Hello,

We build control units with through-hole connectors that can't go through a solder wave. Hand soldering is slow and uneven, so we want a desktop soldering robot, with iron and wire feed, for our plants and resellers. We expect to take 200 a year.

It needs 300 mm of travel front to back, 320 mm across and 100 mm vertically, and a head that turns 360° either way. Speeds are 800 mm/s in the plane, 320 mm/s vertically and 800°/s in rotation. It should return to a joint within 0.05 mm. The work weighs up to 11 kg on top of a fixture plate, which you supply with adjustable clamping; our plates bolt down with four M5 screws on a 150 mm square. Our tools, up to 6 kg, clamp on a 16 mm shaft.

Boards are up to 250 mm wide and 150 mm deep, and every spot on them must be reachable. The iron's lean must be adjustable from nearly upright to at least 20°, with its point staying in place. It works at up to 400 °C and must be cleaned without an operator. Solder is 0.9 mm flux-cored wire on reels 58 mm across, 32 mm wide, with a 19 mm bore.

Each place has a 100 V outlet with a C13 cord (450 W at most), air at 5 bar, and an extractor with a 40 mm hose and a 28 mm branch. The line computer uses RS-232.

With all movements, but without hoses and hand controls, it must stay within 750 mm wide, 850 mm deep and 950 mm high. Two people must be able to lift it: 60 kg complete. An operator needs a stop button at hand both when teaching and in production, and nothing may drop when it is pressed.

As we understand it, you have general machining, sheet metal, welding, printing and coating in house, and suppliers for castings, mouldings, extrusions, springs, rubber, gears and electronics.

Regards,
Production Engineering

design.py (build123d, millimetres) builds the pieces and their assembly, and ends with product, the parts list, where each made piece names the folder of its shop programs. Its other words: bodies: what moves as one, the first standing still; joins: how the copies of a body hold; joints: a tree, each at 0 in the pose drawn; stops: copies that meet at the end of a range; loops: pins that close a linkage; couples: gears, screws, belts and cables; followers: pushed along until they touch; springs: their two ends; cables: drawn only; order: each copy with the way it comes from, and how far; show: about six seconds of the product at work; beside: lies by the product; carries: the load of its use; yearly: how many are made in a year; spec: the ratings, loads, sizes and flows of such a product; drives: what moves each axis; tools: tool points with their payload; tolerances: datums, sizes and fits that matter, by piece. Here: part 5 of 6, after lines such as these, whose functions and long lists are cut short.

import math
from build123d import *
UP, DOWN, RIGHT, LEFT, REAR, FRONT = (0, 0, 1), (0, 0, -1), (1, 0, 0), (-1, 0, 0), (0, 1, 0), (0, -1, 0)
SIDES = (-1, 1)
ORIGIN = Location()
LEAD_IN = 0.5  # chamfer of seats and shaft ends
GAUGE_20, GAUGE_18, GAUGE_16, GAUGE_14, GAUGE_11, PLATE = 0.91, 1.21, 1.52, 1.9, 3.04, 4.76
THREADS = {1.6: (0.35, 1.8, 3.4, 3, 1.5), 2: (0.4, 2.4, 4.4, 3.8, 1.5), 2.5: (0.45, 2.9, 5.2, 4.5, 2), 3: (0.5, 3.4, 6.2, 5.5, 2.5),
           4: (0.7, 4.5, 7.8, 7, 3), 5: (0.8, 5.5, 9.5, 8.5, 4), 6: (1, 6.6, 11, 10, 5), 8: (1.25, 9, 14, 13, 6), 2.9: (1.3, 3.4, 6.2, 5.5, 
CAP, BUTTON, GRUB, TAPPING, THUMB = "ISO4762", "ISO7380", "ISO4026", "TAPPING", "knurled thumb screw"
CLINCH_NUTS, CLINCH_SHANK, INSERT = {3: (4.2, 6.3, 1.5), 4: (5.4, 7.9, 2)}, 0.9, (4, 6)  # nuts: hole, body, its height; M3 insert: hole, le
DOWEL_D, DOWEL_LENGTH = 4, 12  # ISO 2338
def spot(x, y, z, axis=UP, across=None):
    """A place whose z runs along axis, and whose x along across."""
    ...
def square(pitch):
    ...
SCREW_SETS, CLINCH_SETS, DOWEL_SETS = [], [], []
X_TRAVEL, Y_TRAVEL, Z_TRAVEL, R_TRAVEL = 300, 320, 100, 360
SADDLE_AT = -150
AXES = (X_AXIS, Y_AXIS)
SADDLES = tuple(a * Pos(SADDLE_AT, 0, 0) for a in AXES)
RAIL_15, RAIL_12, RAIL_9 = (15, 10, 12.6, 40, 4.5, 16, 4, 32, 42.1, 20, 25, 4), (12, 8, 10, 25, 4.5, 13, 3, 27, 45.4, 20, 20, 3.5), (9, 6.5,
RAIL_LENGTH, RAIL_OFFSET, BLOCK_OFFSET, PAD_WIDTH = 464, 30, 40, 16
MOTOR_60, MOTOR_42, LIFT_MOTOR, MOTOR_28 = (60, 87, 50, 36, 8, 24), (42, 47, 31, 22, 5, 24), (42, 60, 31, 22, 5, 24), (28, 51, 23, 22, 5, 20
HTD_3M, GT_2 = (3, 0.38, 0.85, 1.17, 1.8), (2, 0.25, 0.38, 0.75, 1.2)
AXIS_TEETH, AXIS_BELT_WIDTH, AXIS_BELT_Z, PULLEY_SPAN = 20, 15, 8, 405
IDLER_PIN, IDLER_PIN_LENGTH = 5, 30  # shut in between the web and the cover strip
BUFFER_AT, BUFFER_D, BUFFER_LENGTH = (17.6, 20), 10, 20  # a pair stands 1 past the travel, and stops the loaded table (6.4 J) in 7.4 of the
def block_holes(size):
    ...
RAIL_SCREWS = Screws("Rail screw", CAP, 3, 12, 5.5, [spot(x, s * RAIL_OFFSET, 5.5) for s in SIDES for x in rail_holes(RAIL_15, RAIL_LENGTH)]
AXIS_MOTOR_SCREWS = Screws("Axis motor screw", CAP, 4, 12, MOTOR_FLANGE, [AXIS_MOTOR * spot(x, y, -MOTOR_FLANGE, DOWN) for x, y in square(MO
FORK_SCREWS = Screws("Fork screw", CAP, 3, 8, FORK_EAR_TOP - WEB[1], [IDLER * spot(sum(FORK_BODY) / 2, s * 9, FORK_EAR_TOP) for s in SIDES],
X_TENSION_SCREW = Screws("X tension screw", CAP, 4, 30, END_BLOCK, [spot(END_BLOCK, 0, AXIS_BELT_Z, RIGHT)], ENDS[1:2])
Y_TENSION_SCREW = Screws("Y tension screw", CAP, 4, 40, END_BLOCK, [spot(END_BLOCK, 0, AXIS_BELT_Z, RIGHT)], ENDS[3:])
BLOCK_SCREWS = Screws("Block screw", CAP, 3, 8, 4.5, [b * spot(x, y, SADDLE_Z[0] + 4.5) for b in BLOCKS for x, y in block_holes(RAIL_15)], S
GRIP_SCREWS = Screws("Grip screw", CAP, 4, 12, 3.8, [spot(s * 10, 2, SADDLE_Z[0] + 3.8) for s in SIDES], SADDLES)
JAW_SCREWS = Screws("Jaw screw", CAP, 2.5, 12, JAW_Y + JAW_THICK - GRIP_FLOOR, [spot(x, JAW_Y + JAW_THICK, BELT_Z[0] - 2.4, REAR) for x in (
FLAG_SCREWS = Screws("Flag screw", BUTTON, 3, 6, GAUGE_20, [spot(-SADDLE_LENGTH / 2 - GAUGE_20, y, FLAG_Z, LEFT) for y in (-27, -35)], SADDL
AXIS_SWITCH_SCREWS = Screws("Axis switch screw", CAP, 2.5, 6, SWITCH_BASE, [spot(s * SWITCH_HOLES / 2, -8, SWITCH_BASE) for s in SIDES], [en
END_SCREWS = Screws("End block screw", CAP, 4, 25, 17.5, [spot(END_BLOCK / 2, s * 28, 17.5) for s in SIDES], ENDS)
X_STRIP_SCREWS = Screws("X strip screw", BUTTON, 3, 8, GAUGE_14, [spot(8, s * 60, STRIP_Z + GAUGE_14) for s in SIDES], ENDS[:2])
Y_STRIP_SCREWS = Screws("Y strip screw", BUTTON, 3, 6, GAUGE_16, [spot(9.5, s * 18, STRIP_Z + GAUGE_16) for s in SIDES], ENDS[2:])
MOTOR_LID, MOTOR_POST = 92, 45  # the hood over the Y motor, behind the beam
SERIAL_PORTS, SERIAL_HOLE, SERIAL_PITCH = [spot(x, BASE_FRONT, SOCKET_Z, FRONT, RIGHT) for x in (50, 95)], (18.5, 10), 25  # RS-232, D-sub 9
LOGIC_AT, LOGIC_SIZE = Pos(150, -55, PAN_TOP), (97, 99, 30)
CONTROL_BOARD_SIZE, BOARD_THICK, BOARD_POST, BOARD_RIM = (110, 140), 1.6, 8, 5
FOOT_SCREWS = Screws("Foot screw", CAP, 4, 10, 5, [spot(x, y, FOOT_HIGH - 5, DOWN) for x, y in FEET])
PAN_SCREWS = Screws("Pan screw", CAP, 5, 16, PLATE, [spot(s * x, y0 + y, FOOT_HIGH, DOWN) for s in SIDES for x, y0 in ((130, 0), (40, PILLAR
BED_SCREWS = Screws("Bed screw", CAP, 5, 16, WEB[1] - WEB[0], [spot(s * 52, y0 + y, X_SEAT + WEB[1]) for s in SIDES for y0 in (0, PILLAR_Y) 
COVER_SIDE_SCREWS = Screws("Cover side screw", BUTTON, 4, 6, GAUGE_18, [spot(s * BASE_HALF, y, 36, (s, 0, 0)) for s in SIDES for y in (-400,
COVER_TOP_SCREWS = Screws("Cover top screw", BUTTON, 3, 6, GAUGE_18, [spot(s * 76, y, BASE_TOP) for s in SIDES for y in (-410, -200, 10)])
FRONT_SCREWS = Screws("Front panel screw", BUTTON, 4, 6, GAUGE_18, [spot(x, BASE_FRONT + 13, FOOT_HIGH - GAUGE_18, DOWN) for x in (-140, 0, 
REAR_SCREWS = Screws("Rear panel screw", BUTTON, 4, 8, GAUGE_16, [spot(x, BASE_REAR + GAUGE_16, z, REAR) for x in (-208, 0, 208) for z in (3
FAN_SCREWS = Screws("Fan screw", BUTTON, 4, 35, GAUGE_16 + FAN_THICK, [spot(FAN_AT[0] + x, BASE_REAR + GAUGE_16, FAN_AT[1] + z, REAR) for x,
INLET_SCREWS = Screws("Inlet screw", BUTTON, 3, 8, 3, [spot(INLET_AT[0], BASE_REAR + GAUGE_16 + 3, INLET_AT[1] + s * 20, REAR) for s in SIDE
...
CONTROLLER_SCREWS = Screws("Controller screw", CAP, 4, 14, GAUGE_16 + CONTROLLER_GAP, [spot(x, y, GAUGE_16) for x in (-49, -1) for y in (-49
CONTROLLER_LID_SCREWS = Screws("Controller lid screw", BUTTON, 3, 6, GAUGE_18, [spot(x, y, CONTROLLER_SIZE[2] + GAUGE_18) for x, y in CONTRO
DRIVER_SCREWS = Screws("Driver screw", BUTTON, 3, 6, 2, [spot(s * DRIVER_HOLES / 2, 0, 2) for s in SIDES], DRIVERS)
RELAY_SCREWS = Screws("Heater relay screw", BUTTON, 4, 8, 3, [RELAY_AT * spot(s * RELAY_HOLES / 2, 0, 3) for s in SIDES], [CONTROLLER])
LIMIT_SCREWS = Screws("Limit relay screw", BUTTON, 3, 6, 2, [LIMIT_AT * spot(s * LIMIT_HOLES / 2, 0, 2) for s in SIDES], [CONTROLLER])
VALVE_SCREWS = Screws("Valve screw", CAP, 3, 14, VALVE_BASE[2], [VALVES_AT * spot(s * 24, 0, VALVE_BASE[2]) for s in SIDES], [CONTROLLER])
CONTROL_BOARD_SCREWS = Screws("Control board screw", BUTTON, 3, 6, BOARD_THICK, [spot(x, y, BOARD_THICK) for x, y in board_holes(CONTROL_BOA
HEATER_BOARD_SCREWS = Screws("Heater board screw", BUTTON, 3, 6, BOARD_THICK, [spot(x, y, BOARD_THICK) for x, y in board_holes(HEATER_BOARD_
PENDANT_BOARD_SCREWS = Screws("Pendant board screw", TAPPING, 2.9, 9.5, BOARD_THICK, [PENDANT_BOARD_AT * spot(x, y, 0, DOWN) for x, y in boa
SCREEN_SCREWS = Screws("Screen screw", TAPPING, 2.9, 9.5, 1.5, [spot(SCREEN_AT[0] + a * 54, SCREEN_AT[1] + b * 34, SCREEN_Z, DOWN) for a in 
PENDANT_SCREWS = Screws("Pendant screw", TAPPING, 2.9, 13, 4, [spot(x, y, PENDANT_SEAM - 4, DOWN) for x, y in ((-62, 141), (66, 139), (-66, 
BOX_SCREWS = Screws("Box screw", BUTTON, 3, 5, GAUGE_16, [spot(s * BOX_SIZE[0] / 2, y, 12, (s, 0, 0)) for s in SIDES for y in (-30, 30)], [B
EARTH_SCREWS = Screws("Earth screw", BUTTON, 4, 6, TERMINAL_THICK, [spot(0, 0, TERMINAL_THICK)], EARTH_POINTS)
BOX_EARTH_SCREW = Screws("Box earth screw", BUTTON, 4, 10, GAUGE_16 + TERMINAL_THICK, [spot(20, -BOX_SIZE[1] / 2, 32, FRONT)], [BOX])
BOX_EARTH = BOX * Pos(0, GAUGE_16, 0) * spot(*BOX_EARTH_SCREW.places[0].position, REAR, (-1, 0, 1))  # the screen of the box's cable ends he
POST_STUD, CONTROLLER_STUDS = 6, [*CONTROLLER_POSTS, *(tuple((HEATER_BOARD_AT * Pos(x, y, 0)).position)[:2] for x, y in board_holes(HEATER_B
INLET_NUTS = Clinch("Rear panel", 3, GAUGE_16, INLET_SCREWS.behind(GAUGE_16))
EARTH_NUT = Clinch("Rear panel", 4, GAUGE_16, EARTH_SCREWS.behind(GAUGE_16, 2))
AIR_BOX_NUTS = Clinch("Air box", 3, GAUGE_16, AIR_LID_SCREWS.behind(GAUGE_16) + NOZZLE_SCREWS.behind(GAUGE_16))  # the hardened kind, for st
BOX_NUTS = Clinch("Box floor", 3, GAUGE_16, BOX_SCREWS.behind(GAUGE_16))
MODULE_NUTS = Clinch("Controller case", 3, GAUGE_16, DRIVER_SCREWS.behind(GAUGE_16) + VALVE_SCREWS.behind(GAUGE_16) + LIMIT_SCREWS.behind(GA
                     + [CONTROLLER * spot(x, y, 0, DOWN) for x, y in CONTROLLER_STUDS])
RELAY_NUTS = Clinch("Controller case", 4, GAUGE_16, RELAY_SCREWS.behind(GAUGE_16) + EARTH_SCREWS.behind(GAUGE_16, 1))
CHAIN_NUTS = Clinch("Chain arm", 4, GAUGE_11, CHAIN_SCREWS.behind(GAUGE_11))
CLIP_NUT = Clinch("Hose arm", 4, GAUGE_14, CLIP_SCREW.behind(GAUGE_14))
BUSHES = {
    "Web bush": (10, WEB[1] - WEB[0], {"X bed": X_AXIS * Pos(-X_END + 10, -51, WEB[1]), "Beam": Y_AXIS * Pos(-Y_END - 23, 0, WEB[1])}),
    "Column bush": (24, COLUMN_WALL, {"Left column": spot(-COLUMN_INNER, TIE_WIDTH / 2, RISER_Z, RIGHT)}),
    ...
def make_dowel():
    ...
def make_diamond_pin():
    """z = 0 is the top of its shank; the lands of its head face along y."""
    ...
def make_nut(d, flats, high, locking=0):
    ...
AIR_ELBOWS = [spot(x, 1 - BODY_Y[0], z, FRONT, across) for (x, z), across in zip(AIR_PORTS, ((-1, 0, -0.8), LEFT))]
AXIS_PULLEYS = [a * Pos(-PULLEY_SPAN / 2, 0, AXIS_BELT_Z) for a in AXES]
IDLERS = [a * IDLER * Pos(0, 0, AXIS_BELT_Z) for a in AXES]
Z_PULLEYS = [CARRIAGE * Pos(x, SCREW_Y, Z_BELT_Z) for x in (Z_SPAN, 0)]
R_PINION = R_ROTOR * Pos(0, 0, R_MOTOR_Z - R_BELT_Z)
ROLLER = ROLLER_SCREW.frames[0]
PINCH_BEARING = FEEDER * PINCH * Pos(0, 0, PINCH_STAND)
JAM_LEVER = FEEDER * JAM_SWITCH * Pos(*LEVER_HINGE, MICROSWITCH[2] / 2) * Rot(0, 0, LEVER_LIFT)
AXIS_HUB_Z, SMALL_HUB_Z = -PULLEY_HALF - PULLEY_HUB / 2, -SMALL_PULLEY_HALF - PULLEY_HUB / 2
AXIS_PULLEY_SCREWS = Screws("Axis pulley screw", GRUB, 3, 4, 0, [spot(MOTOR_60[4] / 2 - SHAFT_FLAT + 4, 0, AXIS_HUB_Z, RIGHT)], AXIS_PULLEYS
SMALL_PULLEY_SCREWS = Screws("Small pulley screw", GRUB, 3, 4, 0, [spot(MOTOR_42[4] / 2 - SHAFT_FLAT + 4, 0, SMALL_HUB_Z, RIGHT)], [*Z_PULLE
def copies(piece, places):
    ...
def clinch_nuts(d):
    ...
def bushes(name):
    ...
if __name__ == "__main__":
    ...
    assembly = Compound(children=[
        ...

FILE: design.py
        *bushes("Column bush"),  # Column bush
        *bushes("Controller bush"),  # Controller bush
        *bushes("Cap bush"),  # Cap bush
        *bushes("Riser bush"),  # Riser bush
        *bushes("Roof bush"),  # Roof bush
        *bushes("Lift bush"),  # Lift bush
        *bushes("Feeder bush"),  # Feeder bush
        *clinch_nuts(3),  # M3 clinch nut
        *clinch_nuts(4),  # M4 clinch nut
        *copies(make_dowel(), [p * Pos(0, 0, dowels.proud - DOWEL_LENGTH) for dowels in DOWEL_SETS for p in dowels.places]),  # Dowel
        DIAMOND_PIN * make_diamond_pin(),  # Diamond pin-1
        *RAIL_SCREWS.copies(),  # Rail screw
        *AXIS_MOTOR_SCREWS.copies(),  # Axis motor screw
        *FORK_SCREWS.copies(),  # Fork screw
        *X_TENSION_SCREW.copies(),  # X tension screw
        *Y_TENSION_SCREW.copies(),  # Y tension screw
        *BLOCK_SCREWS.copies(),  # Block screw
        *GRIP_SCREWS.copies(),  # Grip screw
        *JAW_SCREWS.copies(),  # Jaw screw
        *FLAG_SCREWS.copies(),  # Flag screw
        *AXIS_SWITCH_SCREWS.copies(),  # Axis switch screw
        *END_SCREWS.copies(),  # End block screw
        *X_STRIP_SCREWS.copies(),  # X strip screw
        *Y_STRIP_SCREWS.copies(),  # Y strip screw
        *FOOT_SCREWS.copies(),  # Foot screw
        *PAN_SCREWS.copies(),  # Pan screw
        *BED_SCREWS.copies(),  # Bed screw
        *COVER_SIDE_SCREWS.copies(),  # Cover side screw
        *COVER_TOP_SCREWS.copies(),  # Cover top screw
        *FRONT_SCREWS.copies(),  # Front panel screw
        *REAR_SCREWS.copies(),  # Rear panel screw
        *FAN_SCREWS.copies(),  # Fan screw
        *INLET_SCREWS.copies(),  # Inlet screw
        *SERIAL_SCREWS.copies(),  # Serial screw
        *SUPPLY_SCREWS.copies(),  # Supply screw
        *LOGIC_SCREWS.copies(),  # Logic supply screw
        *MODULE_SCREWS.copies(),  # Module screw
        *FILTER_SCREWS.copies(),  # Filter screw
        *COLUMN_SCREWS.copies(),  # Column screw
        *BEAM_SCREWS.copies(),  # Beam screw
        *CAP_SCREWS.copies(),  # Beam cap screw
        *LID_SCREWS.copies(),  # Motor lid screw
        *TABLE_SCREWS.copies(),  # Table screw
        *FIXTURE_SCREWS.copies(),  # Fixture screw
        *STOP_BAR_SCREWS.copies(),  # Stop bar screw
        *CLAMP_SCREWS.copies(),  # Clamp screw
        *AIR_BOX_SCREWS.copies(),  # Air box screw
        *AIR_LID_SCREWS.copies(),  # Air lid screw
        *NOZZLE_SCREWS.copies(),  # Nozzle screw
        *SPIGOT_SCREWS.copies(),  # Spigot screw
        *BRUSH_BOX_SCREWS.copies(),  # Brush box screw
        *TUB_SCREWS.copies(),  # Tub screw
        *GEAR_MOTOR_SCREWS.copies(),  # Gear motor screw
        *SWITCH_SCREWS.copies(),  # Switch screw
        *CARRIAGE_SCREWS.copies(),  # Carriage screw
        *BOTTOM_SCREWS.copies(),  # Bottom plate screw
        *TOP_SCREWS.copies(),  # Top plate screw
        *Z_RAIL_SCREWS.copies(),  # Z rail screw
        *Z_BLOCK_SCREWS.copies(),  # Z block screw
        *BALL_NUT_SCREWS.copies(),  # Ball nut screw
        *BEARING_CAP_SCREWS.copies(),  # Bearing cap screw
        *Z_FLAG_SCREWS.copies(),  # Z flag screw
        *Z_PLATE_SCREWS.copies(),  # Z plate screw
        *SMALL_MOTOR_SCREWS.copies(),  # Small motor screw
        *R_HOUSING_SCREWS.copies(),  # R housing screw
        *SPLINE_SCREWS.copies(),  # Spline nut screw
        *R_BRACKET_SCREWS.copies(),  # R bracket screw
        *R_POST_SCREWS.copies(),  # R post screw
        *HOUSING_SCREWS.copies(),  # Housing screw
        *HOSE_ARM_SCREWS.copies(),  # Hose arm screw
        *CLIP_SCREW.copies(),  # Hose clip screw
        *CHAIN_SCREWS.copies(),  # Chain screw
        *CHAIN_ARM_SCREWS.copies(),  # Chain arm screw
        *ADAPTER_SCREWS.copies(),  # Adapter screw
        *CABLE_PLATE_SCREW.copies(),  # Cable plate screw
        *WING_SCREWS.copies(),  # Wing screw
        *ANGLE_KNOB.copies(),  # Angle knob
        *INDEX_SCREW.copies(),  # Index screw
        *IRON_RAIL_SCREWS.copies(),  # Iron rail screw
        *IRON_BLOCK_SCREWS.copies(),  # Iron block screw
        *PRESSURE_SCREW.copies(),  # Pressure screw
        *AIR_SLIDE_SCREWS.copies(),  # Air slide screw
        *LIFT_PIN.copies(),  # Lift pin
        *HEATER_BLOCK_SCREWS.copies(),  # Heater block screw
        *HEATER_SCREW.copies(),  # Heater screw
        *LINK_SCREWS.copies(),  # Needle link screw
        *NEEDLE_SCREW.copies(),  # Needle screw
        *FACE_SCREWS.copies(),  # Feeder face screw
        *CASE_SCREWS.copies(),  # Feeder case screw
        *FEEDER_ARM_SCREWS.copies(),  # Feeder arm screw
        *FEED_MOTOR_SCREWS.copies(),  # Feed motor screw
        *FEED_BLOCK_SCREWS.copies(),  # Feed block screw
        *WINDOW_SCREWS.copies(),  # Window screw
        *WINDOW_SIDE_SCREW.copies(),  # Window side screw
        *FEED_TOP_SCREW.copies(),  # Feed block top screw
        *ROLLER_SCREW.copies(),  # Roller screw
        *PINCH_SCREW.copies(),  # Pinch screw
        *JAM_SWITCH_SCREWS.copies(),  # Jam switch screw
        *SENSOR_SCREWS.copies(),  # Sensor screw
        *PLUG_SCREWS.copies(),  # Feeder plug screw
        *REEL_ARM_SCREWS.copies(),  # Reel arm screw
        *SPINDLE_SCREW.copies(),  # Reel spindle screw
        *CONTROLLER_SCREWS.copies(),  # Controller screw
        *CONTROLLER_LID_SCREWS.copies(),  # Controller lid screw
        *DRIVER_SCREWS.copies(),  # Driver screw
        *RELAY_SCREWS.copies(),  # Heater relay screw
        *LIMIT_SCREWS.copies(),  # Limit relay screw
        *VALVE_SCREWS.copies(),  # Valve screw
        *CONTROL_BOARD_SCREWS.copies(),  # Control board screw
        *HEATER_BOARD_SCREWS.copies(),  # Heater board screw
        *PENDANT_BOARD_SCREWS.copies(),  # Pendant board screw
        *SCREEN_SCREWS.copies(),  # Screen screw
        *PENDANT_SCREWS.copies(),  # Pendant screw
        *BOX_SCREWS.copies(),  # Box screw
        *BOX_EARTH_SCREW.copies(),  # Box earth screw
        *copies(make_nut(4, 7, 3.2, 1.8), BOX_EARTH_SCREW.behind()),  # Box earth nut
        *EARTH_SCREWS.copies(),  # Earth screw
        *AXIS_PULLEY_SCREWS.copies(),  # Axis pulley screw
        *SMALL_PULLEY_SCREWS.copies(),  # Small pulley screw
    ])


# ---------------------------------------------------------------- the product: pieces

def point(place, x=0, y=0, z=0):
    return [round(v, 3) for v in (place * Pos(x, y, z)).position]


def way(place, direction):
    return [round(v, 4) + 0 for v in (place * Pos(*direction)).position - place.position]


def each(name, first, last):
    return [f"{name}-{k}" for k in range(first, last + 1)]


def one(*names):
    return [f"{name}-1" for name in names]


def named(*screws):
    return [name for s in screws for name in s.names()]


def threads(d, z0, z1, places=(ORIGIN,), male=False, pitch=None):
    return [{"male": male, "d": d, "pitch": pitch or THREADS[d][0], "from": point(p, z=z0), "to": point(p, z=z1)} for p in places]


def made(material, finish, *names):
    return {name: {"folder": name.lower().replace(" ", "_"), "material": material, "finish": finish} for name in names}

def bought(what, material, grams, finish=None, tapped_with=None, **more):
    return {"bought": what, "material": material, "finish": finish or material, "grams": grams, **({"threads": tapped_with} if tapped_with else {}), **more}


def block_threads(size):
    return threads(3, size[5], size[5] - size[11], [Pos(x, y, 0) for x, y in block_holes(size)])


def motor_threads(d, size):
    return threads(d, 0, -4.5, [Pos(x, y, 0) for x, y in square(size[2])])


def hub_thread(z, bore, hub):
    return threads(3, hub / 2, bore / 2, [spot(0, 0, z, RIGHT)])


def post_threads(length):
    return threads(3, 0, -POST_STUD, male=True) + threads(3, length, length - 6)


ALLOY, PROFILE, SHEET, STAINLESS, FREE_STAINLESS = "aluminium 6061-T6", "aluminium 6063-T6", "steel DC01", "stainless steel 304", "stainless steel 303"
BEIGE, BRIGHT, BLACK = "#a09b8d paint", "aluminium", "black plastic"
MOTOR_60_NAME, MOTOR_42_NAME, MOTOR_28_NAME, LIFT_MOTOR_NAME = (
    f"five-phase stepper motor {size[0]} x {size[1]}, {rating}" for size, rating in (
        (MOTOR_60, "48 V 2.8 A, 1.66 N m"), (MOTOR_42, "48 V 1.4 A, 0.33 N m, with battery-free multi-turn encoder 24 V, RS-485"), (MOTOR_28, "24 V 1.4 A, 0.09 N m"),
        (LIFT_MOTOR, "48 V 1.8 A, 0.5 N m, with power-off brake 24 V 2 W, 0.3 N m")))
BRUSH_MOTOR_NAME, AIR_SLIDE_NAME, BALL_SCREW_NAME = "gear motor 16 mm, 24 V 2 W, 600 rpm, 0.02 N m", "air cylinder with slide table, bore 10, stroke 10", "ball screw and nut 12 x 10"
SWITCH_NAME, THIN_BEARING = "subminiature microswitch 13 x 6 with roller lever, 30 V 1 A", "thin section ball bearing 6808, 40 x 52 x 7"

PIECES = {
    **made(SHEET, BEIGE, "Left cover", "Right cover", "Front panel", "Rear panel", "X strip", "Motor lid", "Z cover", "Z cover side", "Chain arm",
           "Controller case", "Controller lid", "Box cover", "Box floor", "Brush tub"),
    **made("structural steel S355", BEIGE, "Feeder arm", "Reel arm"),
    **made("aluminium 5052-H32", BRIGHT, "Base pan"),
    **made(SHEET, "zinc steel", "Home flag", "Z flag", "Z motor plate", "Bearing cap", "R motor bracket", "Hose arm"),
    **made(STAINLESS, "stainless steel", "Y strip", "Air box", "Air box lid", "Cable wing", "Needle link", "Brush shield"),
    **made(PROFILE, BRIGHT, "Cross member", "Bed pillar", "Y saddle", "Table"),
    **made(PROFILE, "#aaa69c anodised", "X bed", "Beam", "Left column", "Right column"),
    **made(PROFILE, BEIGE, "Feeder case"),
    **made(ALLOY, BEIGE, "Feeder face"),
    **made(ALLOY, BRIGHT, "X end block", "Y end block", "X saddle", "Belt grip", "Belt jaw", "Idler fork", "Fixture", "Stop bar", "Clamp block", "Air nozzle", "Suction spigot",
           "Back plate", "Bottom plate", "Top plate", "Z slider", "R housing", "R switch post", "Shaft adapter", "Cable plate", "Angle bracket", "Head body",
           "Iron slider", "Needle clamp", "Feed block", "Jam collar", "Reel spindle", "Reel disc", "Bearing cup"),
    **made(ALLOY, "black anodised", "Heater block", "Entry guide", "Exit guide"),
    **made("steel C45", "steel", "R spindle", "Spindle spacer"),
    **made(FREE_STAINLESS, "stainless steel", "Needle holder", "Pinch bush", "Jam stem", "Feed roller", "Feed knob", "Guide roller"),
    **made(FREE_STAINLESS, "blackened steel", "Iron sleeve"),
    **made(STAINLESS, "stainless steel", "Iron spring", "Jam spring"),
    **made("acrylic", "clear", "Feeder window"),
    **made("PA12", BEIGE, "Left beam cap", "Right beam cap", "Brush housing"),
    **made("PA12", "#c4c6c2 paint", "Pendant top", "Pendant bottom"),
    **made("FR4", "green plastic", "Control board", "Heater board", "Pendant board"),

    "Foot": bought("rubber foot 28 x 12 with steel washer", "rubber", 10, "black rubber"),
    "Fan": bought("fan 60 x 25, 24 V 2 W", "PBT-GF30", 55, BLACK),
    "Fan nut": {"bought": "ISO10511 M4"},
    "Box earth nut": {"bought": "ISO10511 M4"},
    **{f"M{d} clinch nut": {"bought": f"CLINCH M{d}"} for d in CLINCH_NUTS},
    "Tub insert": {"bought": f"INSERT M3x{INSERT[1]}"},
    **{name: bought(f"nylon snap bush for a hole of {hole} in a wall of {wall:.1f}", "PA6", round(hole * (wall + 5) / 250, 1), BLACK) for name, (hole, wall, _) in BUSHES.items()},
    "Serial socket": bought("D-sub 9 panel socket with M3 nuts", "steel", 6, "nickel", threads(3, 0, -4, [Pos(s * SERIAL_PITCH / 2, 0, 0) for s in SIDES])),
    "Mains inlet": bought("IEC 60320 C14 inlet with switch and fuse, 250 V 6.3 A", "PA6", 40, BLACK),
    "Mains plug": bought("moulded IEC 60320 C13 connector of the mains cord, with its strain relief", "PVC", 25, BLACK),
    "Mains filter": bought("mains filter 250 V 6 A", "steel", 130),
    "Earth terminal": bought("toothed ring terminal M4, 1.5 mm2", "brass", 1),
    "Power supply": bought("enclosed power supply 100 V to 48 V, 350 W, with power factor correction and soft start", "aluminium", 760, None,
                           threads(4, 0, 4, [Pos(a * 25, b * 75, 0) for a in SIDES for b in SIDES])),
    "Logic supply": bought("enclosed power supply 100 V to 24 V, 75 W", "aluminium", 250, None, threads(3, 0, 4, [LOGIC_AT.inverse() * p * Pos(0, 0, -PLATE) * Rot(180, 0, 0) for p in LOGIC_SCREWS.places])),
    "Safety relay": bought("two-channel safety relay 24 V with cross-fault detection and monitored reset, force-guided contacts 250 V 6 A, one instant and two delayed 0.5 s", "PA6", 190, "#e6c619 plastic"),
    "Fuse block": bought("five-way fuse block 58 V with blade fuses, four of 3 A and one of 5 A", "PA6", 60, BLACK),
    "Motor driver": bought("five-phase stepper driver 24 to 48 V, to 2.8 A a phase", "aluminium", 90, "black paint"),
    "Board post": bought("hexagon standoff M3 x 8, male and female", "brass", 2, None, post_threads(BOARD_POST)),
    "Lid post": bought("hexagon standoff M3 x 40, male and female", "brass", 8, None, post_threads(CONTROLLER_SIZE[2] - GAUGE_16)),
    "Motor post": bought(f"hexagon standoff M3 x {MOTOR_POST}, male and female", "brass", 9, None, post_threads(MOTOR_POST)),
    "Axis rail": bought(f"miniature profile rail 15 x {RAIL_LENGTH}", "steel", 490),
    "Axis block": bought("ball block with retained balls for rail 15", "steel", 59, None, block_threads(RAIL_15)),
    "Z rail": bought("miniature profile rail 12 x 175", "steel", 114),
    "Z block": bought("long ball block with retained balls for rail 12", "steel", 54, None, block_threads(RAIL_12)),
    "Iron rail": bought("miniature profile rail 9 x 50", "steel", 19),
    "Iron block": bought("ball block with retained balls for rail 9", "steel", 16, None, block_threads(RAIL_9)),
    "Axis motor": bought(MOTOR_60_NAME, "steel", 900, "black paint"),
    "Axis rotor": bought(MOTOR_60_NAME, "steel", 400),
    "Z motor": bought(LIFT_MOTOR_NAME, "steel", 370, "black paint", motor_threads(3, LIFT_MOTOR)),
    "Z rotor": bought(LIFT_MOTOR_NAME, "steel", 120),
    "R motor": bought(MOTOR_42_NAME, "steel", 270, "black paint", motor_threads(3, MOTOR_42)),
    "R rotor": bought(MOTOR_42_NAME, "steel", 80),
    "R encoder": bought(MOTOR_42_NAME, "steel", 40, "black paint"),
    "Z brake": bought(LIFT_MOTOR_NAME, "steel", 145, "black paint"),
    "Z brake disc": bought(LIFT_MOTOR_NAME, "steel", 15),
    "Feed motor": bought(MOTOR_28_NAME, "steel", 160, "black paint", motor_threads(2.5, MOTOR_28)),
    "Feed rotor": bought(MOTOR_28_NAME, "steel", 40),
    "Axis pulley": bought("timing pulley HTD 3M, 20 teeth, 15 wide, bore 8", "aluminium", 14, None, hub_thread(AXIS_HUB_Z, MOTOR_60[4], 16)),
    "Idler pulley": bought("toothed idler pulley HTD 3M, 20 teeth, 15 wide", "aluminium", 9),
    "Z pulley": bought("timing pulley GT2, 30 teeth, 6 wide, bore 5", "aluminium", 9, None, hub_thread(SMALL_HUB_Z, MOTOR_42[4], 13)),
    "R pinion": bought("timing pulley GT2, 20 teeth, 6 wide, bore 5", "aluminium", 5, None, hub_thread(SMALL_HUB_Z, MOTOR_42[4], 13)),
    "R pulley": bought("timing pulley GT2, 100 teeth, 6 wide, bore 31", "aluminium", 60),
    "Axis belt": bought(f"timing belt HTD {2 * PULLEY_SPAN + AXIS_TEETH * HTD_3M[0]}-3M-{AXIS_BELT_WIDTH}", "rubber", 32, "black rubber"),
    "Z belt": bought("timing belt GT2, 6 wide, endless, 144 long", "rubber", 2, "black rubber"),
    "R belt": bought("timing belt GT2, 6 wide, endless, 248 long", "rubber", 3, "black rubber"),
    **{f"{name} {ring} ring": {"bought": f"BEARING {size}"} for name, size in (("Idler", 685), ("Screw", 608), ("Floating", 626), ("Shaft", 6001), ("Pinch", 687)) for ring in ("inner", "outer")},
    "Spindle inner ring": bought(THIN_BEARING, "steel", 13),
    "Spindle outer ring": bought(THIN_BEARING, "steel", 20),
    "Idler shim": bought("shim ring 5 x 7 x 0.5", "steel", 0.06),
    "Screw shim": bought(f"shim ring 8 x 12 x {PAIR_SHIM}", "steel", 0.25),
    "Shaft shim": bought(f"shim ring 12 x 17 x {PAIR_SHIM}", "steel", 0.45),
    "Screw wave washer": bought("wave spring washer for bearing 608, 21.6 x 17.8 x 0.3, 30 N", "spring steel", 0.28, "steel", flexible=True),
    "Shaft wave washer": bought("wave spring washer for bearing 6001, 27.6 x 23 x 0.3, 40 N", "spring steel", 0.43, "steel", flexible=True),
    "Idler spacer": bought("spacer sleeve 5 x 7 x 8.4", "steel", 1.1),
    "Pinch spacer": bought("spacer sleeve 7 x 9 x 5", "steel", 1),
    "Idler pin": {"bought": f"ISO2338 {IDLER_PIN}x{IDLER_PIN_LENGTH}"},
    "Dowel": {"bought": f"ISO2338 {DOWEL_D}x{DOWEL_LENGTH}"},
    "Diamond pin": bought(f"hardened diamond locating pin, shank {DOWEL_D} m6, head {DOWEL_D} g6, {DOWEL_LENGTH} long", "steel", 1),
    "R flag": bought(f"slotted spring pin ISO 8752 2 x {R_FLAG_R[1] - R_FLAG_R[0]}", "spring steel", 0.3, "blackened steel"),
    "Home switch": bought("slotted optical switch 24 V 15 mA, 3.4 gap", "PC", 3, BLACK),
    "Axis switch": bought("flat slotted optical switch 24 V 15 mA, 3.4 gap", "PC", 3, BLACK),
    "Buffer": bought(f"urethane buffer {BUFFER_D} x {BUFFER_LENGTH}, 90 Shore A, with M3 stud", "rubber", 3, "black rubber", threads(3, 0, -4, male=True)),
    "Z buffer": bought(f"self-adhesive urethane buffer {Z_BUFFER[0]} x {Z_BUFFER[1]}", "rubber", 0.5, "black rubber"),
    "Clamp nut": {"bought": "ISO4032 M6"},
    "Brush motor": bought(BRUSH_MOTOR_NAME, "steel", 24, None, threads(2, 0, -5, [Pos(s * GEAR_MOTOR[4] / 2, 0, 0) for s in SIDES])),
    "Brush shaft": bought(BRUSH_MOTOR_NAME, "steel", 2),
    "Brush": bought("wire roller brush 22 x 22 for a 3 mm D shaft", "steel", 9, "blackened steel"),
    "Ball screw": bought(BALL_SCREW_NAME, "steel", 190, None, threads(8, SCREW_NUT_Z, TOP_Z[1] + 6, male=True, pitch=1)),
    "Ball nut": bought(BALL_SCREW_NAME, "steel", 140),
    "Screw lock nut": bought("bearing lock nut M8 x 1", "steel", 5, None, threads(8, 0, 5.5, pitch=1)),
    "Spline shaft": bought("ball spline shaft 16 x 293", "steel", 420, None, threads(12, SHAFT_NUT_Z, SHAFT_Z[1], male=True, pitch=1)),
    "Spline nut": bought("flanged ball spline nut 16 with retained balls", "steel", 230),
    "Shaft lock nut": bought("bearing lock nut M12 x 1", "steel", 10, None, threads(12, 0, 7, pitch=1)),
    "Spindle lock nut": bought("bearing lock nut M40 x 1.5", "steel", 48, None, threads(BEARING_6808[0], 0, 9, pitch=SPINDLE_THREAD)),
    "Shaft wiper": bought("wiper seal 16 x 22 x 4", "rubber", 2, "black rubber"),
    "Tie mount": bought("self-adhesive cable tie mount 20 x 20", "PA6", 1, BLACK),
    "Chain end": bought("end bracket with tie plate of cable chain 38 x 50", "PA6", 15, BLACK),
    "Chain link": bought("link of cable chain 38 x 50, pitch 32", "PA6", 15, BLACK),
    "Hose clip": bought("P clip 40", "PA6", 4, "white plastic"),
    "Fume hose": bought("corrugated suction hose 40", "PP", 45, "#6c6a66 plastic"),
    "Air slide": bought(AIR_SLIDE_NAME, "aluminium", 120, None, threads(5, 0, -5, AIR_ELBOWS)),
    "Air table": bought(AIR_SLIDE_NAME, "steel", 30, None, threads(3, 0, -6, LIFT_PIN.places)),
    "Air elbow": bought("push-in elbow M5 for 4 mm tube", "brass", 6, "nickel", threads(5, 0, -3.5, male=True)),
    "Heater": bought("soldering iron heater 48 V 200 W with taper seat, two separate type K thermocouples in its nose, earthed sheath and flexible silicone lead", "stainless steel", 22, None,
                     threads(HEATER_BASE, *HEATER_THREAD, male=True, pitch=1)),
    "Iron tip": bought("soldering tip 1.6 with taper seat: copper, plated with 0.3 of iron, tinned point, chromed shank", "copper", 13, "nickel"),
    "Feed blade": bought(f"solder perforating blade {BLADE_D} x {BLADE_THICK}, {BLADE_TEETH} teeth, D-hole, hardened and ground", "steel", 0.15),
    "Needle": bought("stainless feed needle 1.6 x 23", "stainless steel", 0.2),
    **{name: bought(f"round connector M10 x 1, {kind}, socket with its plug", "brass", 18, "nickel", threads(10, 0, -6, male=True, pitch=1)) for name, kind in (
        ("Round plug", "7 poles, key A, 60 V 5 A"), ("Brush plug", "2 poles, key B, 30 V 2 A"), ("Pendant plug", "8 poles, key C, 30 V 2 A"), ("Box plug", "7 poles, key D, 30 V 2 A"))},
    **{name: bought(f"bulkhead push-in union M10 x 1 for {d} mm tube", "brass", 10, "nickel", threads(10, 0, -6, male=True, pitch=1)) for name, d in (("Supply union", 6), ("Jet union", 4))},
    "Plug nut": bought("panel nut M10 x 1", "brass", 1, "nickel", threads(10, 0, 2.5, pitch=1)),
    "Tube fitting": bought("tube fitting M10 x 1 for 3 mm tube", "acetal (POM)", 2, "white plastic", threads(10, 0, -4, male=True, pitch=1)),
    "Jam switch": bought(SWITCH_NAME, "PBT-GF30", 0.7, BLACK),
    "Jam lever": bought(SWITCH_NAME, "stainless steel", 0.2),
    "Wire sensor": bought("optical wire run-out sensor 24 V 15 mA", "aluminium", 20, "#8d9088 paint"),
    "Sensor plug": bought("three-pole panel connector, socket with its keyed plug", "PA6", 1, "#d9822b plastic"),
    "Feeder socket": bought("twenty-pole rectangular panel socket, 60 V 3 A", "PBT-GF30", 8, BLACK),
    "Feeder plug": bought("twenty-pole rectangular plug with hood, 60 V 3 A", "PBT-GF30", 27, BLACK),
    "Feeder gland": bought("cable gland M10 for 6 mm cable", "PA6", 3, "#8d9088 plastic", threads(10, 0, -6, male=True, pitch=1)),
    "Solder reel": bought("spool of the solder wire, 58 x 32", "PP", 20, "#2db52d plastic"),
    "Solder wire": bought("flux-cored solder wire 0.9, wound", "tin", 70, "zinc"),
    "Toggle switch": bought("miniature toggle switch 125 V 6 A", "steel", 5, "nickel", threads(6, 0, 8, male=True, pitch=0.75)),
    "Toggle nut": bought("panel nut M6 x 0.75", "brass", 0.4, "nickel", threads(6, 0, 1.6, pitch=0.75)),
    "Controller spacer": bought(f"spacer sleeve 4.3 x 10 x {CONTROLLER_GAP}", "aluminium", 1),
    "Heater relay": bought("solid state relay 100 V DC 10 A, 24 V input", "PBT-GF30", 110, BLACK),
    "Limit relay": bought("flange relay for the over-temperature cut-out, 24 V coil, 60 V DC 10 A", "PBT-GF30", 35, BLACK),
    "Valve manifold": bought("manifold with two 5/2 solenoid valves 24 V 1 W, 0.7 MPa, push-in ports and exhaust throttles, one outlet plugged", "aluminium", 160),
    "Panel setter": bought("snap-in digit switch with display, 5 V", "PC", 8, BLACK),
    "Power switch": bought("snap-in two-pole rocker switch 250 V 6 A", "PA6", 5, BLACK),
    "Screen": bought("graphic LCD module 320 x 240, 5 V 0.5 W", "glass", 110, "#6f7169 plastic"),
    "Keypad": bought("self-adhesive membrane keypad, 45 keys", "PET", 14, "#7c8088 plastic"),
    "Cable bush": bought("strain relief bush for 7 mm cable", "rubber", 5, "black rubber"),
    "Box gland": bought("cable gland M16 for 6 mm cable", "PA6", 8, BLACK, threads(BUTTON_HOLE, 0, -8, male=True, pitch=1)),
    "Stop legend": bought("emergency stop legend disc 40", "PET", 1, "#e6c619 plastic"),
    "Stop button": bought("emergency stop button 16 mm, two break contacts, 30 V 3 A", "PA6", 22, "#c4162a plastic", threads(BUTTON_HOLE, 0, -12, male=True, pitch=1)),
    "Start button": bought("push button 16 mm, two make contacts, 30 V 1 A", "PA6", 9, "#14a03c plastic", threads(BUTTON_HOLE, 0, -12, male=True, pitch=1)),
    "Button nut": bought("panel nut M16 x 1", "PA6", 1, BLACK, threads(BUTTON_HOLE, 0, 4, pitch=1)),
}

for screws in SCREW_SETS:
    if screws.kind == THUMB:
        PIECES[screws.name] = bought(f"{THUMB} M{screws.d} x {screws.length}", "steel", 3, "blackened steel", threads(screws.d, 0, -screws.length, male=True))
    else:
        PIECES[screws.name] = {"bought": f"{screws.kind} {'' if screws.kind == TAPPING else 'M'}{screws.d}x{screws.length}"}
PIECES["Feed block"]["threads"] = [t for bar in FEED_BARS for t in threads(GUIDE_THREAD, *bar, [WIRE_LINE])]
PIECES["Entry guide"]["threads"] = threads(GUIDE_THREAD, FEED_BARS[0][0], FEED_BARS[0][1] - 2, male=True)
PIECES["Exit guide"]["threads"] = threads(GUIDE_THREAD, FEED_BARS[1][1], FEED_BARS[1][0] + 2, male=True) + threads(4, EXIT_Z, EXIT_Z + 8)
PIECES["Jam stem"]["threads"] = threads(4, EXIT_Z + 6, EXIT_Z + 1.6, male=True)
PIECES["Reel spindle"]["threads"] = threads(6, REEL_SEAT[1] + 10, REEL_SEAT[1] + 2.1, male=True)
PIECES["Reel disc"]["threads"] = threads(6, 0, 11.5)
PIECES["Iron sleeve"]["threads"] = threads(HEATER_BASE, SLEEVE_Z[1], SLEEVE_Z[1] - SLEEVE_THREAD, pitch=1)
PIECES["Feed roller"]["threads"] = threads(6, ROLLER_STUD[1], ROLLER_STUD[0] + 2, male=True)
PIECES["Feed knob"]["threads"] = threads(6, ROLLER_STUD[0] + LEAD_IN, ROLLER_STUD[1] + 1.6)


# ---------------------------------------------------------------- the product: bodies and joints

def saddle_pieces(k):
    return [*each("Axis block", 4 * k + 1, 4 * k + 4), f"Belt jaw-{k + 1}", f"Belt grip-{k + 1}", f"Home flag-{k + 1}",
            *BLOCK_SCREWS.names(k), *GRIP_SCREWS.names(k), *JAW_SCREWS.names(k), *FLAG_SCREWS.names(k)]


MOVING_LINKS = range(LYING_LINKS, len(LINKS) - 1)
BODIES = {
    "frame": [],
    "table": [*saddle_pieces(0), *one("X saddle", "Table", "Fixture", "Stop bar", "Air box", "Air box lid", "Air nozzle", "Suction spigot", "Brush housing", "Brush shield", "Brush tub", "Plug nut"),
              *each("Clamp block", 1, 4), *each("Clamp nut", 1, 4), *each("Brush motor", 1, 2), *each("Tub insert", 1, 2), *AIR_BOX_NUTS.names, "Air elbow-3", "Brush plug-1",
              *TABLE_DOWELS.names, *FIXTURE_DOWELS.names,
              *named(TABLE_SCREWS, FIXTURE_SCREWS, STOP_BAR_SCREWS, CLAMP_SCREWS, AIR_BOX_SCREWS, AIR_LID_SCREWS, NOZZLE_SCREWS, SPIGOT_SCREWS, BRUSH_BOX_SCREWS, TUB_SCREWS, GEAR_MOTOR_SCREWS)],
    "carriage": [*saddle_pieces(1), *one("Y saddle", "Back plate", "Bottom plate", "Top plate", "Z motor plate", "Z rail", "Floating outer ring", "Z motor", "Z brake", "Z belt", "Shaft wiper",
                                         "R housing", "R belt", "R motor", "R encoder", "R motor bracket", "R switch post", "Z cover", "Z cover side", "Tie mount", "Chain arm", "Hose arm", "Hose clip", "Fume hose",
                                         "Feeder arm", "Feeder case", "Feeder face", "Feed block", "Feeder window", "Feed motor", "Pinch bush", "Pinch spacer", "Pinch inner ring", "Entry guide", "Exit guide",
                                         "Jam stem", "Jam spring", "Jam switch", "Wire sensor", "Sensor plug", "Feeder socket", "Feeder plug", "Feeder gland", "Reel arm", "Reel spindle", "Reel disc",
                                         "Toggle switch", "Toggle nut", "Lift bush", "Feeder bush", "Screw wave washer"),
                 *each("Z buffer", 1, 2), *each("Screw outer ring", 1, 2), *each("Spindle outer ring", 1, 2), *each("Home switch", 1, 2), "Chain end-2", "Round plug-2", "Earth terminal-4",
                 *CARRIAGE_DOWELS.names, *PLATE_DOWELS.names, *RAIL_DOWELS.names,
                 *SWITCH_SCREWS.names(0), *SWITCH_SCREWS.names(1), *SMALL_MOTOR_SCREWS.names(1), *CHAIN_SCREWS.names(1), *EARTH_SCREWS.names(3), *CHAIN_NUTS.names, *CLIP_NUT.names,
                 *named(CARRIAGE_SCREWS, BOTTOM_SCREWS, TOP_SCREWS, Z_RAIL_SCREWS, Z_PLATE_SCREWS, SMALL_MOTOR_SCREWS, R_HOUSING_SCREWS, R_BRACKET_SCREWS, R_POST_SCREWS, HOUSING_SCREWS,
                        HOSE_ARM_SCREWS, CLIP_SCREW, CHAIN_ARM_SCREWS, FACE_SCREWS, CASE_SCREWS, FEEDER_ARM_SCREWS, FEED_MOTOR_SCREWS, FEED_BLOCK_SCREWS, WINDOW_SCREWS, PINCH_SCREW,
                        WINDOW_SIDE_SCREW, FEED_TOP_SCREW, JAM_SWITCH_SCREWS, SENSOR_SCREWS, PLUG_SCREWS, REEL_ARM_SCREWS, SPINDLE_SCREW)],
    "slider": [*one("Z slider", "Z block", "Z flag", "Ball nut", "Bearing cup", "Bearing cap", "Shaft wave washer"), *each("Shaft outer ring", 1, 2), *named(Z_BLOCK_SCREWS, BALL_NUT_SCREWS, Z_FLAG_SCREWS, BEARING_CAP_SCREWS)],
    "spindle": [*one("R spindle", "Spindle spacer", "Spindle lock nut", "R flag", "R pulley", "Spline nut"), *each("Spindle inner ring", 1, 2), *named(SPLINE_SCREWS)],
    "head": [*one("Spline shaft", "Shaft shim", "Shaft lock nut", "Cable plate", "Shaft adapter", "Angle bracket", "Head body", "Iron rail", "Iron spring", "Air slide", "Round plug", "Diamond pin"), "Plug nut-7", *INDEX_DOWEL.names,
             *each("Shaft inner ring", 1, 2), *each("Cable wing", 1, 2), *each("Air elbow", 1, 2), *WING_SCREWS.names(1),
             *named(ADAPTER_SCREWS, CABLE_PLATE_SCREW, WING_SCREWS, ANGLE_KNOB, INDEX_SCREW, IRON_RAIL_SCREWS, PRESSURE_SCREW, AIR_SLIDE_SCREWS)],
    "air table": ["Air table-1", *named(LIFT_PIN)],
    "iron": [*one("Iron slider", "Iron block", "Heater block", "Heater", "Iron tip", "Iron sleeve", "Needle link", "Needle clamp", "Needle holder", "Needle"),
             *named(IRON_BLOCK_SCREWS, HEATER_BLOCK_SCREWS, HEATER_SCREW, LINK_SCREWS, NEEDLE_SCREW)],
    **{f"{axis} rotor": [f"Axis rotor-{k + 1}", f"Axis pulley-{k + 1}", *AXIS_PULLEY_SCREWS.names(k)] for k, axis in enumerate("XY")},
    **{f"{axis} idler": [f"Idler pulley-{k + 1}", *each("Idler outer ring", 2 * k + 1, 2 * k + 2)] for k, axis in enumerate("XY")},
    "Z rotor": [*one("Z rotor", "Z brake disc", "Z pulley"), *SMALL_PULLEY_SCREWS.names(0)],
    "Z screw": [*one("Ball screw", "Screw shim", "Screw lock nut", "Floating inner ring"), "Z pulley-2", *each("Screw inner ring", 1, 2), *SMALL_PULLEY_SCREWS.names(1)],
    "R rotor": [*one("R rotor", "R pinion"), *SMALL_PULLEY_SCREWS.names(2)],
    "feed roller": [*one("Feed rotor", "Feed roller", "Feed blade", "Feed knob"), *named(ROLLER_SCREW)],
    "pinch roller": one("Pinch outer ring", "Guide roller"),
    "reel": one("Solder reel", "Solder wire"),
    "jam collar": one("Jam collar", "Tube fitting"),
    "jam lever": one("Jam lever"),
    **{f"brush {k}": [f"Brush shaft-{k}", f"Brush-{k}"] for k in (1, 2)},
    **{f"link {k}": [f"Chain link-{k}"] for k in MOVING_LINKS},
}

JOINS = [
    *([f"Idler outer ring-{k + 1}", f"Idler pulley-{k // 2 + 1}", "press"] for k in range(4)),
    *([f"Idler pin-{k}", f"Idler fork-{k}", "press"] for k in (1, 2)),  # an m6 pin in a reamed hole is only a light drive fit
    *([f"Brush-{k}", f"Brush shaft-{k}", "press"] for k in (1, 2)),
    ["Z cover side-1", "Z cover-1", "weld"],  # TIG, stitched
    ["Mains plug-1", "Mains inlet-1", "press"], ["Feeder plug-1", "Feeder socket-1", "press"],  # the grip of its contacts holds each, and a hand pulls it out
    ["Z buffer-1", "Top plate-1", "glue"], ["Z buffer-2", "R switch post-1", "glue"], ["Tie mount-1", "Z cover-1", "glue"], ["Keypad-1", "Pendant top-1", "glue"],  # by their own adhesive backing
    ["Floating inner ring-1", "Ball screw-1", "press"], ["Shaft wiper-1", "Bottom plate-1", "press"], ["R flag-1", "R spindle-1", "press"],
    *([name, f"{nuts.sheet}-1", "press"] for nuts in CLINCH_SETS for name in nuts.names),
    *([name, f"{holder}-1", "press"] for dowels in DOWEL_SETS for name, holder in zip(dowels.names, dowels.holders)),
    ["Diamond pin-1", "Head body-1", "press"], ["Guide roller-1", "Pinch outer ring-1", "press"], ["Heater block-1", "Heater-1", "clamp"],
    *([name, "Brush housing-1", "press"] for name in each("Tub insert", 1, 2)),  # knurled and melted in
    *([f"{name}-{k + 1}", f"{piece}-1", "snap"] for name, (_, _, places) in BUSHES.items() for k, piece in enumerate(places)),
    *([f"Spindle outer ring-{k}", "R housing-1", "press"] for k in (1, 2)),
    ["Needle-1", "Needle holder-1", "solder"],  # silver-soldered with a torch, so that the iron's heat can't loosen it
    ["Solder wire-1", "Solder reel-1", "linked"], ["Sensor plug-1", "Feeder face-1", "snap"], ["Fume hose-1", "Hose clip-1", "clamp"],
    ["Shaft adapter-1", "Spline shaft-1", "clamp"], ["Cable plate-1", "Spline shaft-1", "clamp"],
    *([name, "Controller case-1", "snap"] for name in [*each("Panel setter", 1, len(METERS)), "Power switch-1"]),
    # the links that never leave the beam are hinged like the others
    *([f"Chain link-{k}", f"Chain link-{k - 1}" if k > 1 else "Chain end-1", "linked"] for k in range(1, LYING_LINKS)),
]


def joint(name, kind, on, moves, place, axis=UP, **more):
    return {"name": name, "type": kind, "on": on, "moves": moves, "at": point(place), "axis": way(place, axis), **more}


def link_joint(k):
    bent = LINK_HEADINGS[k] - LINK_HEADINGS[k - 1]
    back = -0.5 if k < LYING_LINKS + 6 else 4  # the links that come to lie on the beam can't bend down into it
    return joint(f"chain {k}", "hinge", f"link {k - 1}" if k > LYING_LINKS else "frame", f"link {k}", LINKS[k], FRONT, range=[-bent - back, LINK_BEND + 2 - bent])


Y_HOME = -Y_TRAVEL / 2 - SADDLE_AT
TOOL_SHAFT, ALONG_IRON = CARRIAGE * Pos(0, 0, R_BELT_Z), HEAD * IRON_BLOCK

JOINTS = [
    joint("X", "slide", "frame", "table", SADDLES[0], RIGHT, range=[0, X_TRAVEL]),
    joint("Y", "slide", "frame", "carriage", SADDLES[1], RIGHT, range=[Y_HOME, Y_HOME + Y_TRAVEL]),
    joint("Z", "slide", "carriage", "slider", CARRIAGE * Z_BLOCK, RIGHT, range=[-Z_TRAVEL, 0]),
    joint("R", "hinge", "carriage", "spindle", TOOL_SHAFT, range=[-R_TRAVEL, R_TRAVEL]),
    joint("spline", "slide", "spindle", "head", TOOL_SHAFT, range=[-Z_TRAVEL, 0]),
    joint("iron lift", "slide", "head", "air table", HEAD * Pos(AIR_TABLE_X[0], 0, sum(AIR_TABLE_Z) / 2), range=[0, IRON_LIFT]),
    joint("iron", "slide", "head", "iron", ALONG_IRON, RIGHT, range=[0, IRON_STOP]),
    joint("wire feed", "hinge", "carriage", "feed roller", ROLLER),
    joint("pinch roller", "hinge", "carriage", "pinch roller", PINCH_BEARING),
    joint("reel", "hinge", "carriage", "reel", FEEDER * REEL * Pos(0, 0, sum(REEL_SEAT) / 2)),
    joint("jam", "slide", "carriage", "jam collar", FEEDER * WIRE_LINE * Pos(0, 0, EXIT_Z), range=[-JAM_TRAVEL, 0]),
    joint("jam lever", "hinge", "carriage", "jam lever", JAM_LEVER, DOWN, range=[0, 10.5]),
    *(joint(f"{axis} rotor", "hinge", "frame", f"{axis} rotor", AXIS_PULLEYS[k]) for k, axis in enumerate("XY")),
    *(joint(f"{axis} idler", "hinge", "frame", f"{axis} idler", IDLERS[k]) for k, axis in enumerate("XY")),
    joint("Z rotor", "hinge", "carriage", "Z rotor", Z_PULLEYS[0]),
    joint("Z screw", "hinge", "carriage", "Z screw", Z_PULLEYS[1]),
    joint("R rotor", "hinge", "carriage", "R rotor", R_PINION, DOWN),
    *(joint(f"brush {k + 1}", "hinge", "table", f"brush {k + 1}", FIXTURE * BRUSH_BOX * b) for k, b in enumerate(BRUSHES)),
    *(link_joint(k) for k in MOVING_LINKS),
]

COUPLES = [
    *({"follows": f"{axis} rotor", "drive": axis, "ratio": -360 / (AXIS_TEETH * HTD_3M[0]), "between": [f"Axis pulley-{k}", f"Belt grip-{k}"], "belt": f"Axis belt-{k}"} for k, axis in ((1, "X"), (2, "Y"))),
    *({"follows": f"{axis} idler", "drive": f"{axis} rotor", "between": [f"Idler pulley-{k}", f"Axis pulley-{k}"], "belt": f"Axis belt-{k}"} for k, axis in ((1, "X"), (2, "Y"))),
    {"follows": "Z screw", "drive": "Z", "ratio": -360 / SCREW_LEAD, "between": one("Ball screw", "Ball nut"), "unit": True},
    {"follows": "Z rotor", "drive": "Z screw", "between": each("Z pulley", 1, 2), "belt": "Z belt-1"},
    {"follows": "R rotor", "drive": "R", "ratio": R_TEETH[0] / R_TEETH[1], "between": one("R pinion", "R pulley"), "belt": "R belt-1"},
]

# Peak is a motor's holding torque. Rated is what it has left at top speed on 48 V: 0.67 N m at 800 rpm on X and Y, 0.22 N m at 1920 rpm on Z.
# The loaded table has 28 times its rotor's inertia, and reaches top speed in 91 mm.
DRIVES = [
    *({"joint": axis, "by": [f"Axis motor-{k}", f"Axis rotor-{k}"], "rated": 70, "peak": 170, "speed": 800} for k, axis in ((1, "X"), (2, "Y"))),
    {"joint": "Z", "by": one("Z motor", "Z rotor"), "rated": 125, "peak": 280, "speed": 320, "brake": True},
    {"joint": "R", "by": one("R motor", "R rotor"), "rated": 1, "peak": 1.5, "speed": 800},
    {"joint": "iron lift", "by": one("Air slide", "Air table"), "rated": 25, "peak": 30, "speed": 100},
    {"joint": "wire feed", "by": one("Feed motor", "Feed rotor"), "rated": 0.06, "peak": 0.09, "speed": 500},
    *({"joint": f"brush {k}", "by": [f"Brush motor-{k}", f"Brush shaft-{k}"], "rated": 0.02, "peak": 0.05, "speed": 3600} for k in (1, 2)),
]


# ---------------------------------------------------------------- the product: order of assembly

def put(names, direction=UP, travel=40, place=ORIGIN):
    return {"put": [names] if isinstance(names, str) else names, "from": way(place, direction), "travel": travel}


def laid(name, how):
    # a belt is hung over its pulleys while it is slack; chain links snap onto each other's pins
    return {"put": [name], "in_place": how}


def group(name, direction, travel, *steps, place=ORIGIN):
    """Built aside, then put in as one."""
    return [{"group": name, "steps": list(steps)}, put("@" + name, direction, travel, place)]


def bearing(name, k, direction, travel=30, place=ORIGIN):
    return put([f"{name} inner ring-{k}", f"{name} outer ring-{k}"], direction, travel, place)


def fastened(names, direction, travel, screws, k=0, place=ORIGIN):
    return [put(names, direction, travel, place), *screws.steps(k)]


def axis_drive(k):
    """On the bench the belt is hung round its idler, shut in by the fork, and clamped. It is fed in from the idler's end, and hung over the motor's pulley while it is slack."""
    axis, n = AXES[k], k + 1
    return [*group(f"belt {n}", RIGHT, PULLEY_SPAN + 60, put(f"Idler pulley-{n}"), bearing("Idler", 2 * n - 1, DOWN, 10, axis), put(f"Idler spacer-{n}", UP, 20, axis),
                   bearing("Idler", 2 * n, UP, 10, axis), laid(f"Axis belt-{n}", "wound"), put(f"Idler fork-{n}", RIGHT, 25, axis), put(each("Idler shim", 2 * n - 1, 2 * n), LEFT, 20, axis),
                   put(f"Idler pin-{n}", UP, 30, axis), {"put": [f"Belt grip-{n}"], "path": [way(axis, (0, -2.5, 0)), way(axis, (0, 0, 25))]},
                   *fastened(f"Belt jaw-{n}", REAR, 10, JAW_SCREWS, k, axis), place=axis),
            *group(f"motor {n}", DOWN, 110, put([f"Axis motor-{n}", f"Axis rotor-{n}"]), *fastened(f"Axis pulley-{n}", UP, 30, AXIS_PULLEY_SCREWS, k, axis), place=axis),
            *AXIS_MOTOR_SCREWS.steps(k), *FORK_SCREWS.steps(k)]


def axis_saddle(k, name):
    return [put(name), *(TABLE_DOWELS, CARRIAGE_DOWELS)[k].steps(), *fastened(f"Home flag-{k + 1}", LEFT, 20, FLAG_SCREWS, k, AXES[k])]


def axis_ends(k, block, tension):
    axis, n = AXES[k], k + 1
    home = [put(f"{block}-1"), put(each("Buffer", 4 * n - 3, 4 * n - 2), RIGHT, 8, axis), *fastened(f"Axis switch-{n}", RIGHT, 10, AXIS_SWITCH_SCREWS, k, axis)]
    return [*GRIP_SCREWS.steps(k), {"group": f"home end {n}", "steps": home}, {"put": [f"@home end {n}"], "path": [way(axis, (-6, 0, 0)), way(axis, (0, 0, 40))]},
            *group(f"idler end {n}", UP, 40, put(f"{block}-2"), put(each("Buffer", 4 * n - 1, 4 * n), LEFT, 8, axis), place=axis),
            *END_SCREWS.steps(2 * k), *END_SCREWS.steps(2 * k + 1), *tension.steps()]


BASE_STEPS = [
    put("Base pan-1"), *fastened(each("Foot", 1, 4), DOWN, 15, FOOT_SCREWS), *fastened(one("Cross member", "Bed pillar"), UP, 40, PAN_SCREWS),
    *fastened("Power supply-1", UP, 40, SUPPLY_SCREWS), *fastened("Mains filter-1", UP, 40, FILTER_SCREWS), *fastened("Earth terminal-1", UP, 40, EARTH_SCREWS),
    *fastened("Logic supply-1", UP, 40, LOGIC_SCREWS), *fastened(one("Safety relay", "Fuse block"), UP, 40, MODULE_SCREWS), *BED_DOWELS.steps(), *COLUMN_DOWELS.steps(),
    put(each("Motor driver", 1, 4)), *(step for k in range(4) for step in DRIVER_SCREWS.steps(k)),
    put(each("Board post", 1, 4)), *fastened("Control board-1", UP, 40, CONTROL_BOARD_SCREWS),
    *group("bed", UP, 110, put("X bed-1"), put("Web bush-1", UP, 25), *axis_drive(0)), *BED_SCREWS.steps(),
    *fastened(each("Axis rail", 1, 2), UP, 30, RAIL_SCREWS), put(each("Axis block", 1, 4), FRONT, 180),
    *group("X saddle", UP, 30, *axis_saddle(0, "X saddle-1")), *BLOCK_SCREWS.steps(0), *axis_ends(0, "X end block", X_TENSION_SCREW),
    *group("front", FRONT, 50, put("Front panel-1"), put(one("Pendant plug", "Box plug"), FRONT, 10), put(each("Plug nut", 2, 3), REAR, 10),
           *fastened(each("Serial socket", 1, 2), REAR, 10, SERIAL_SCREWS)), *FRONT_SCREWS.steps(),
    *group("rear", REAR, 40, put("Rear panel-1"), *INLET_NUTS.steps(), *EARTH_NUT.steps(), *fastened("Earth terminal-3", FRONT, 10, EARTH_SCREWS, 2),
           *fastened("Fan-1", FRONT, 20, FAN_SCREWS), put(each("Fan nut", 1, 4), FRONT, 12),
           *fastened("Mains inlet-1", REAR, 35, INLET_SCREWS), put("Brush plug-2", REAR, 10), put("Plug nut-4", FRONT, 10)), *REAR_SCREWS.steps(),
]

COVER_STEPS = [
    *({"put": [name], "path": [[s * 20, 0, 0], [0, 0, 150]]} for s, name in zip(SIDES, one("Left cover", "Right cover"))), *COVER_SIDE_SCREWS.steps(), *COVER_TOP_SCREWS.steps(),
    put("X strip-1"), *X_STRIP_SCREWS.steps(0), *X_STRIP_SCREWS.steps(1), *fastened("Table-1", UP, 40, TABLE_SCREWS),
]

BEAM_STEPS = [
    put("Beam-1"), put("Web bush-2", FRONT, 45), put("Riser bush-1", DOWN, 15), put("Roof bush-1", UP, 10), *fastened(each("Axis rail", 3, 4), FRONT, 40, RAIL_SCREWS, 1),
    *group("Y saddle", LEFT, 200, *axis_saddle(1, "Y saddle-1"), *fastened(each("Axis block", 5, 8), REAR, 20, BLOCK_SCREWS, 1)),
    *axis_drive(1), *axis_ends(1, "Y end block", Y_TENSION_SCREW), put(each("Motor post", 1, 4), REAR, 10), *fastened("Motor lid-1", REAR, 50, LID_SCREWS),
    put("Y strip-1", RIGHT, 540), *Y_STRIP_SCREWS.steps(0), *Y_STRIP_SCREWS.steps(1),
]

BRIDGE_STEPS = [
    *group("left column", LEFT, 40, put("Left column-1"), put("Column bush-1", RIGHT, 12)), put("Right column-1", RIGHT), *COLUMN_SCREWS.steps(), *BEAM_DOWELS.steps(),
    *group("beam", UP, 40, *BEAM_STEPS), *BEAM_SCREWS.steps(),
    put("Left beam cap-1", LEFT, 30), put("Right beam cap-1", RIGHT, 30), *CAP_SCREWS.steps(),
]

SPINDLE_STEPS = [
    put("R housing-1"), bearing("Spindle", 1, DOWN), put("Spindle spacer-1"), bearing("Spindle", 2, UP), put("R spindle-1", UP, 50), put("Spindle lock nut-1", DOWN, 15), put("R flag-1", REAR, 25),
]

TURNING_STEPS = [
    put("Bottom plate-1"), put("Shaft wiper-1", DOWN, 10), bearing("Floating", 1, UP), *group("spindle", UP, 20, *SPINDLE_STEPS), *R_HOUSING_SCREWS.steps(),
    *group("R switch", REAR, 40, put("R switch post-1"), put("Z buffer-2"), *fastened("Home switch-2", FRONT, 10, SWITCH_SCREWS, 1)), *R_POST_SCREWS.steps(),
    put("R pulley-1"), *fastened("Spline nut-1", UP, 60, SPLINE_SCREWS),
    *group("R drive", RIGHT, 60, put("R motor bracket-1"), *fastened(one("R motor", "R rotor", "R encoder"), UP, 30, SMALL_MOTOR_SCREWS, 1), *fastened("R pinion-1", DOWN, 25, SMALL_PULLEY_SCREWS, 2)),
    *R_BRACKET_SCREWS.steps(), laid("R belt-1", "wound"),
]

LIFT_STEPS = [
    put("Back plate-1"), put("Lift bush-1", REAR, 15), *RAIL_DOWELS.steps(), *fastened("Z rail-1", FRONT, 20, Z_RAIL_SCREWS), put("Z block-1", UP, 80), *fastened("Home switch-1", FRONT, 15, SWITCH_SCREWS, 0),
    *fastened("Z slider-1", FRONT, 20, Z_BLOCK_SCREWS), *fastened("Z flag-1", FRONT, 15, Z_FLAG_SCREWS),
    put("Bearing cup-1", UP, 25), bearing("Shaft", 1, UP), put("Shaft shim-1", UP, 15), bearing("Shaft", 2, UP), put("Shaft wave washer-1", UP, 10),
    *fastened("Bearing cap-1", UP, 10, BEARING_CAP_SCREWS), put("Spline shaft-1", DOWN, 50), put("Shaft lock nut-1", UP, 15),
    *fastened(one("Ball screw", "Ball nut"), DOWN, 90, BALL_NUT_SCREWS),
    *group("top plate", UP, 70, put("Top plate-1"), put("Z buffer-1", DOWN, 10)), put(PLATE_DOWELS.names[1::2], REAR, 20), *TOP_SCREWS.steps(),
    bearing("Screw", 1, UP, 45), put("Screw shim-1", UP, 40), bearing("Screw", 2, UP, 40), put("Screw lock nut-1", UP, 30), put("Screw wave washer-1", UP, 30),
    *group("Z drive", UP, 60, put("Z motor plate-1"), put(one("Z motor", "Z rotor", "Z brake", "Z brake disc"), DOWN, 30), *SMALL_MOTOR_SCREWS.steps(0),
           *fastened("Z pulley-1", UP, 25, SMALL_PULLEY_SCREWS, 0)), *Z_PLATE_SCREWS.steps(),
    *fastened("Z pulley-2", UP, 25, SMALL_PULLEY_SCREWS, 1), laid("Z belt-1", "wound"),
    *group("turning unit", DOWN, 200, *TURNING_STEPS), put(PLATE_DOWELS.names[::2], REAR, 20), *BOTTOM_SCREWS.steps(),
    *group("chain arm", REAR, 10, put("Chain arm-1"), *CHAIN_NUTS.steps()), *CHAIN_ARM_SCREWS.steps(), *fastened("Chain end-2", DOWN, 10, CHAIN_SCREWS, 1),
    *group("hose arm", DOWN, 10, put("Hose arm-1"), *CLIP_NUT.steps()), *HOSE_ARM_SCREWS.steps(),
]

FEEDER_STEPS = [
    put("Feeder case-1"), put(["Round plug-2", "Feeder bush-1"], DOWN, 10), *fastened("Feeder socket-1", UP, 10, PLUG_SCREWS), put(one("Feeder plug", "Feeder gland"), UP, 10),
    *fastened("Reel arm-1", UP, 10, REEL_ARM_SCREWS),
    *group("feeder back", REAR, 10, put("Feeder arm-1"), *fastened("Earth terminal-4", FRONT, 10, EARTH_SCREWS, 3)), *CASE_SCREWS.steps(),
    *group("feeder face", FRONT, 60, put("Feeder face-1"), *fastened(one("Feed motor", "Feed rotor"), REAR, 30, FEED_MOTOR_SCREWS), put("Toggle switch-1", REAR, 20),
           put("Toggle nut-1", FRONT, 15), put("Sensor plug-1", FRONT, 12)), *FACE_SCREWS.steps(),
    *group("feed block", FRONT, 25, put("Feed block-1"), put("Entry guide-1", UP, 25), put("Exit guide-1", DOWN, 25), put("Jam collar-1", DOWN, 10), put("Jam spring-1", DOWN, 25),
           put("Jam stem-1", DOWN, 30), put("Tube fitting-1", DOWN, 10), *fastened(one("Jam switch", "Jam lever"), FRONT, 20, JAM_SWITCH_SCREWS),
           *fastened("Wire sensor-1", FRONT, 25, SENSOR_SCREWS),
           *group("pinch roller", FRONT, 25, put("Pinch bush-1"), *group("guide roller", REAR, 15, put("Guide roller-1"), bearing("Pinch", 1, FRONT, 10)), put("Pinch spacer-1", REAR, 10)),
           *PINCH_SCREW.steps()), *FEED_BLOCK_SCREWS.steps(), *FEED_TOP_SCREW.steps(),
    *group("feed roller", FRONT, 30, put("Feed roller-1"), put("Feed blade-1", FRONT, 20), put("Feed knob-1", FRONT, 20)), *ROLLER_SCREW.steps(),
    *fastened("Feeder window-1", FRONT, 40, WINDOW_SCREWS), *WINDOW_SIDE_SCREW.steps(),
    *fastened("Reel spindle-1", FRONT, 40, SPINDLE_SCREW), *group("reel", FRONT, 50, put("Solder reel-1"), laid("Solder wire-1", "wound")), put("Reel disc-1", FRONT, 15),
]
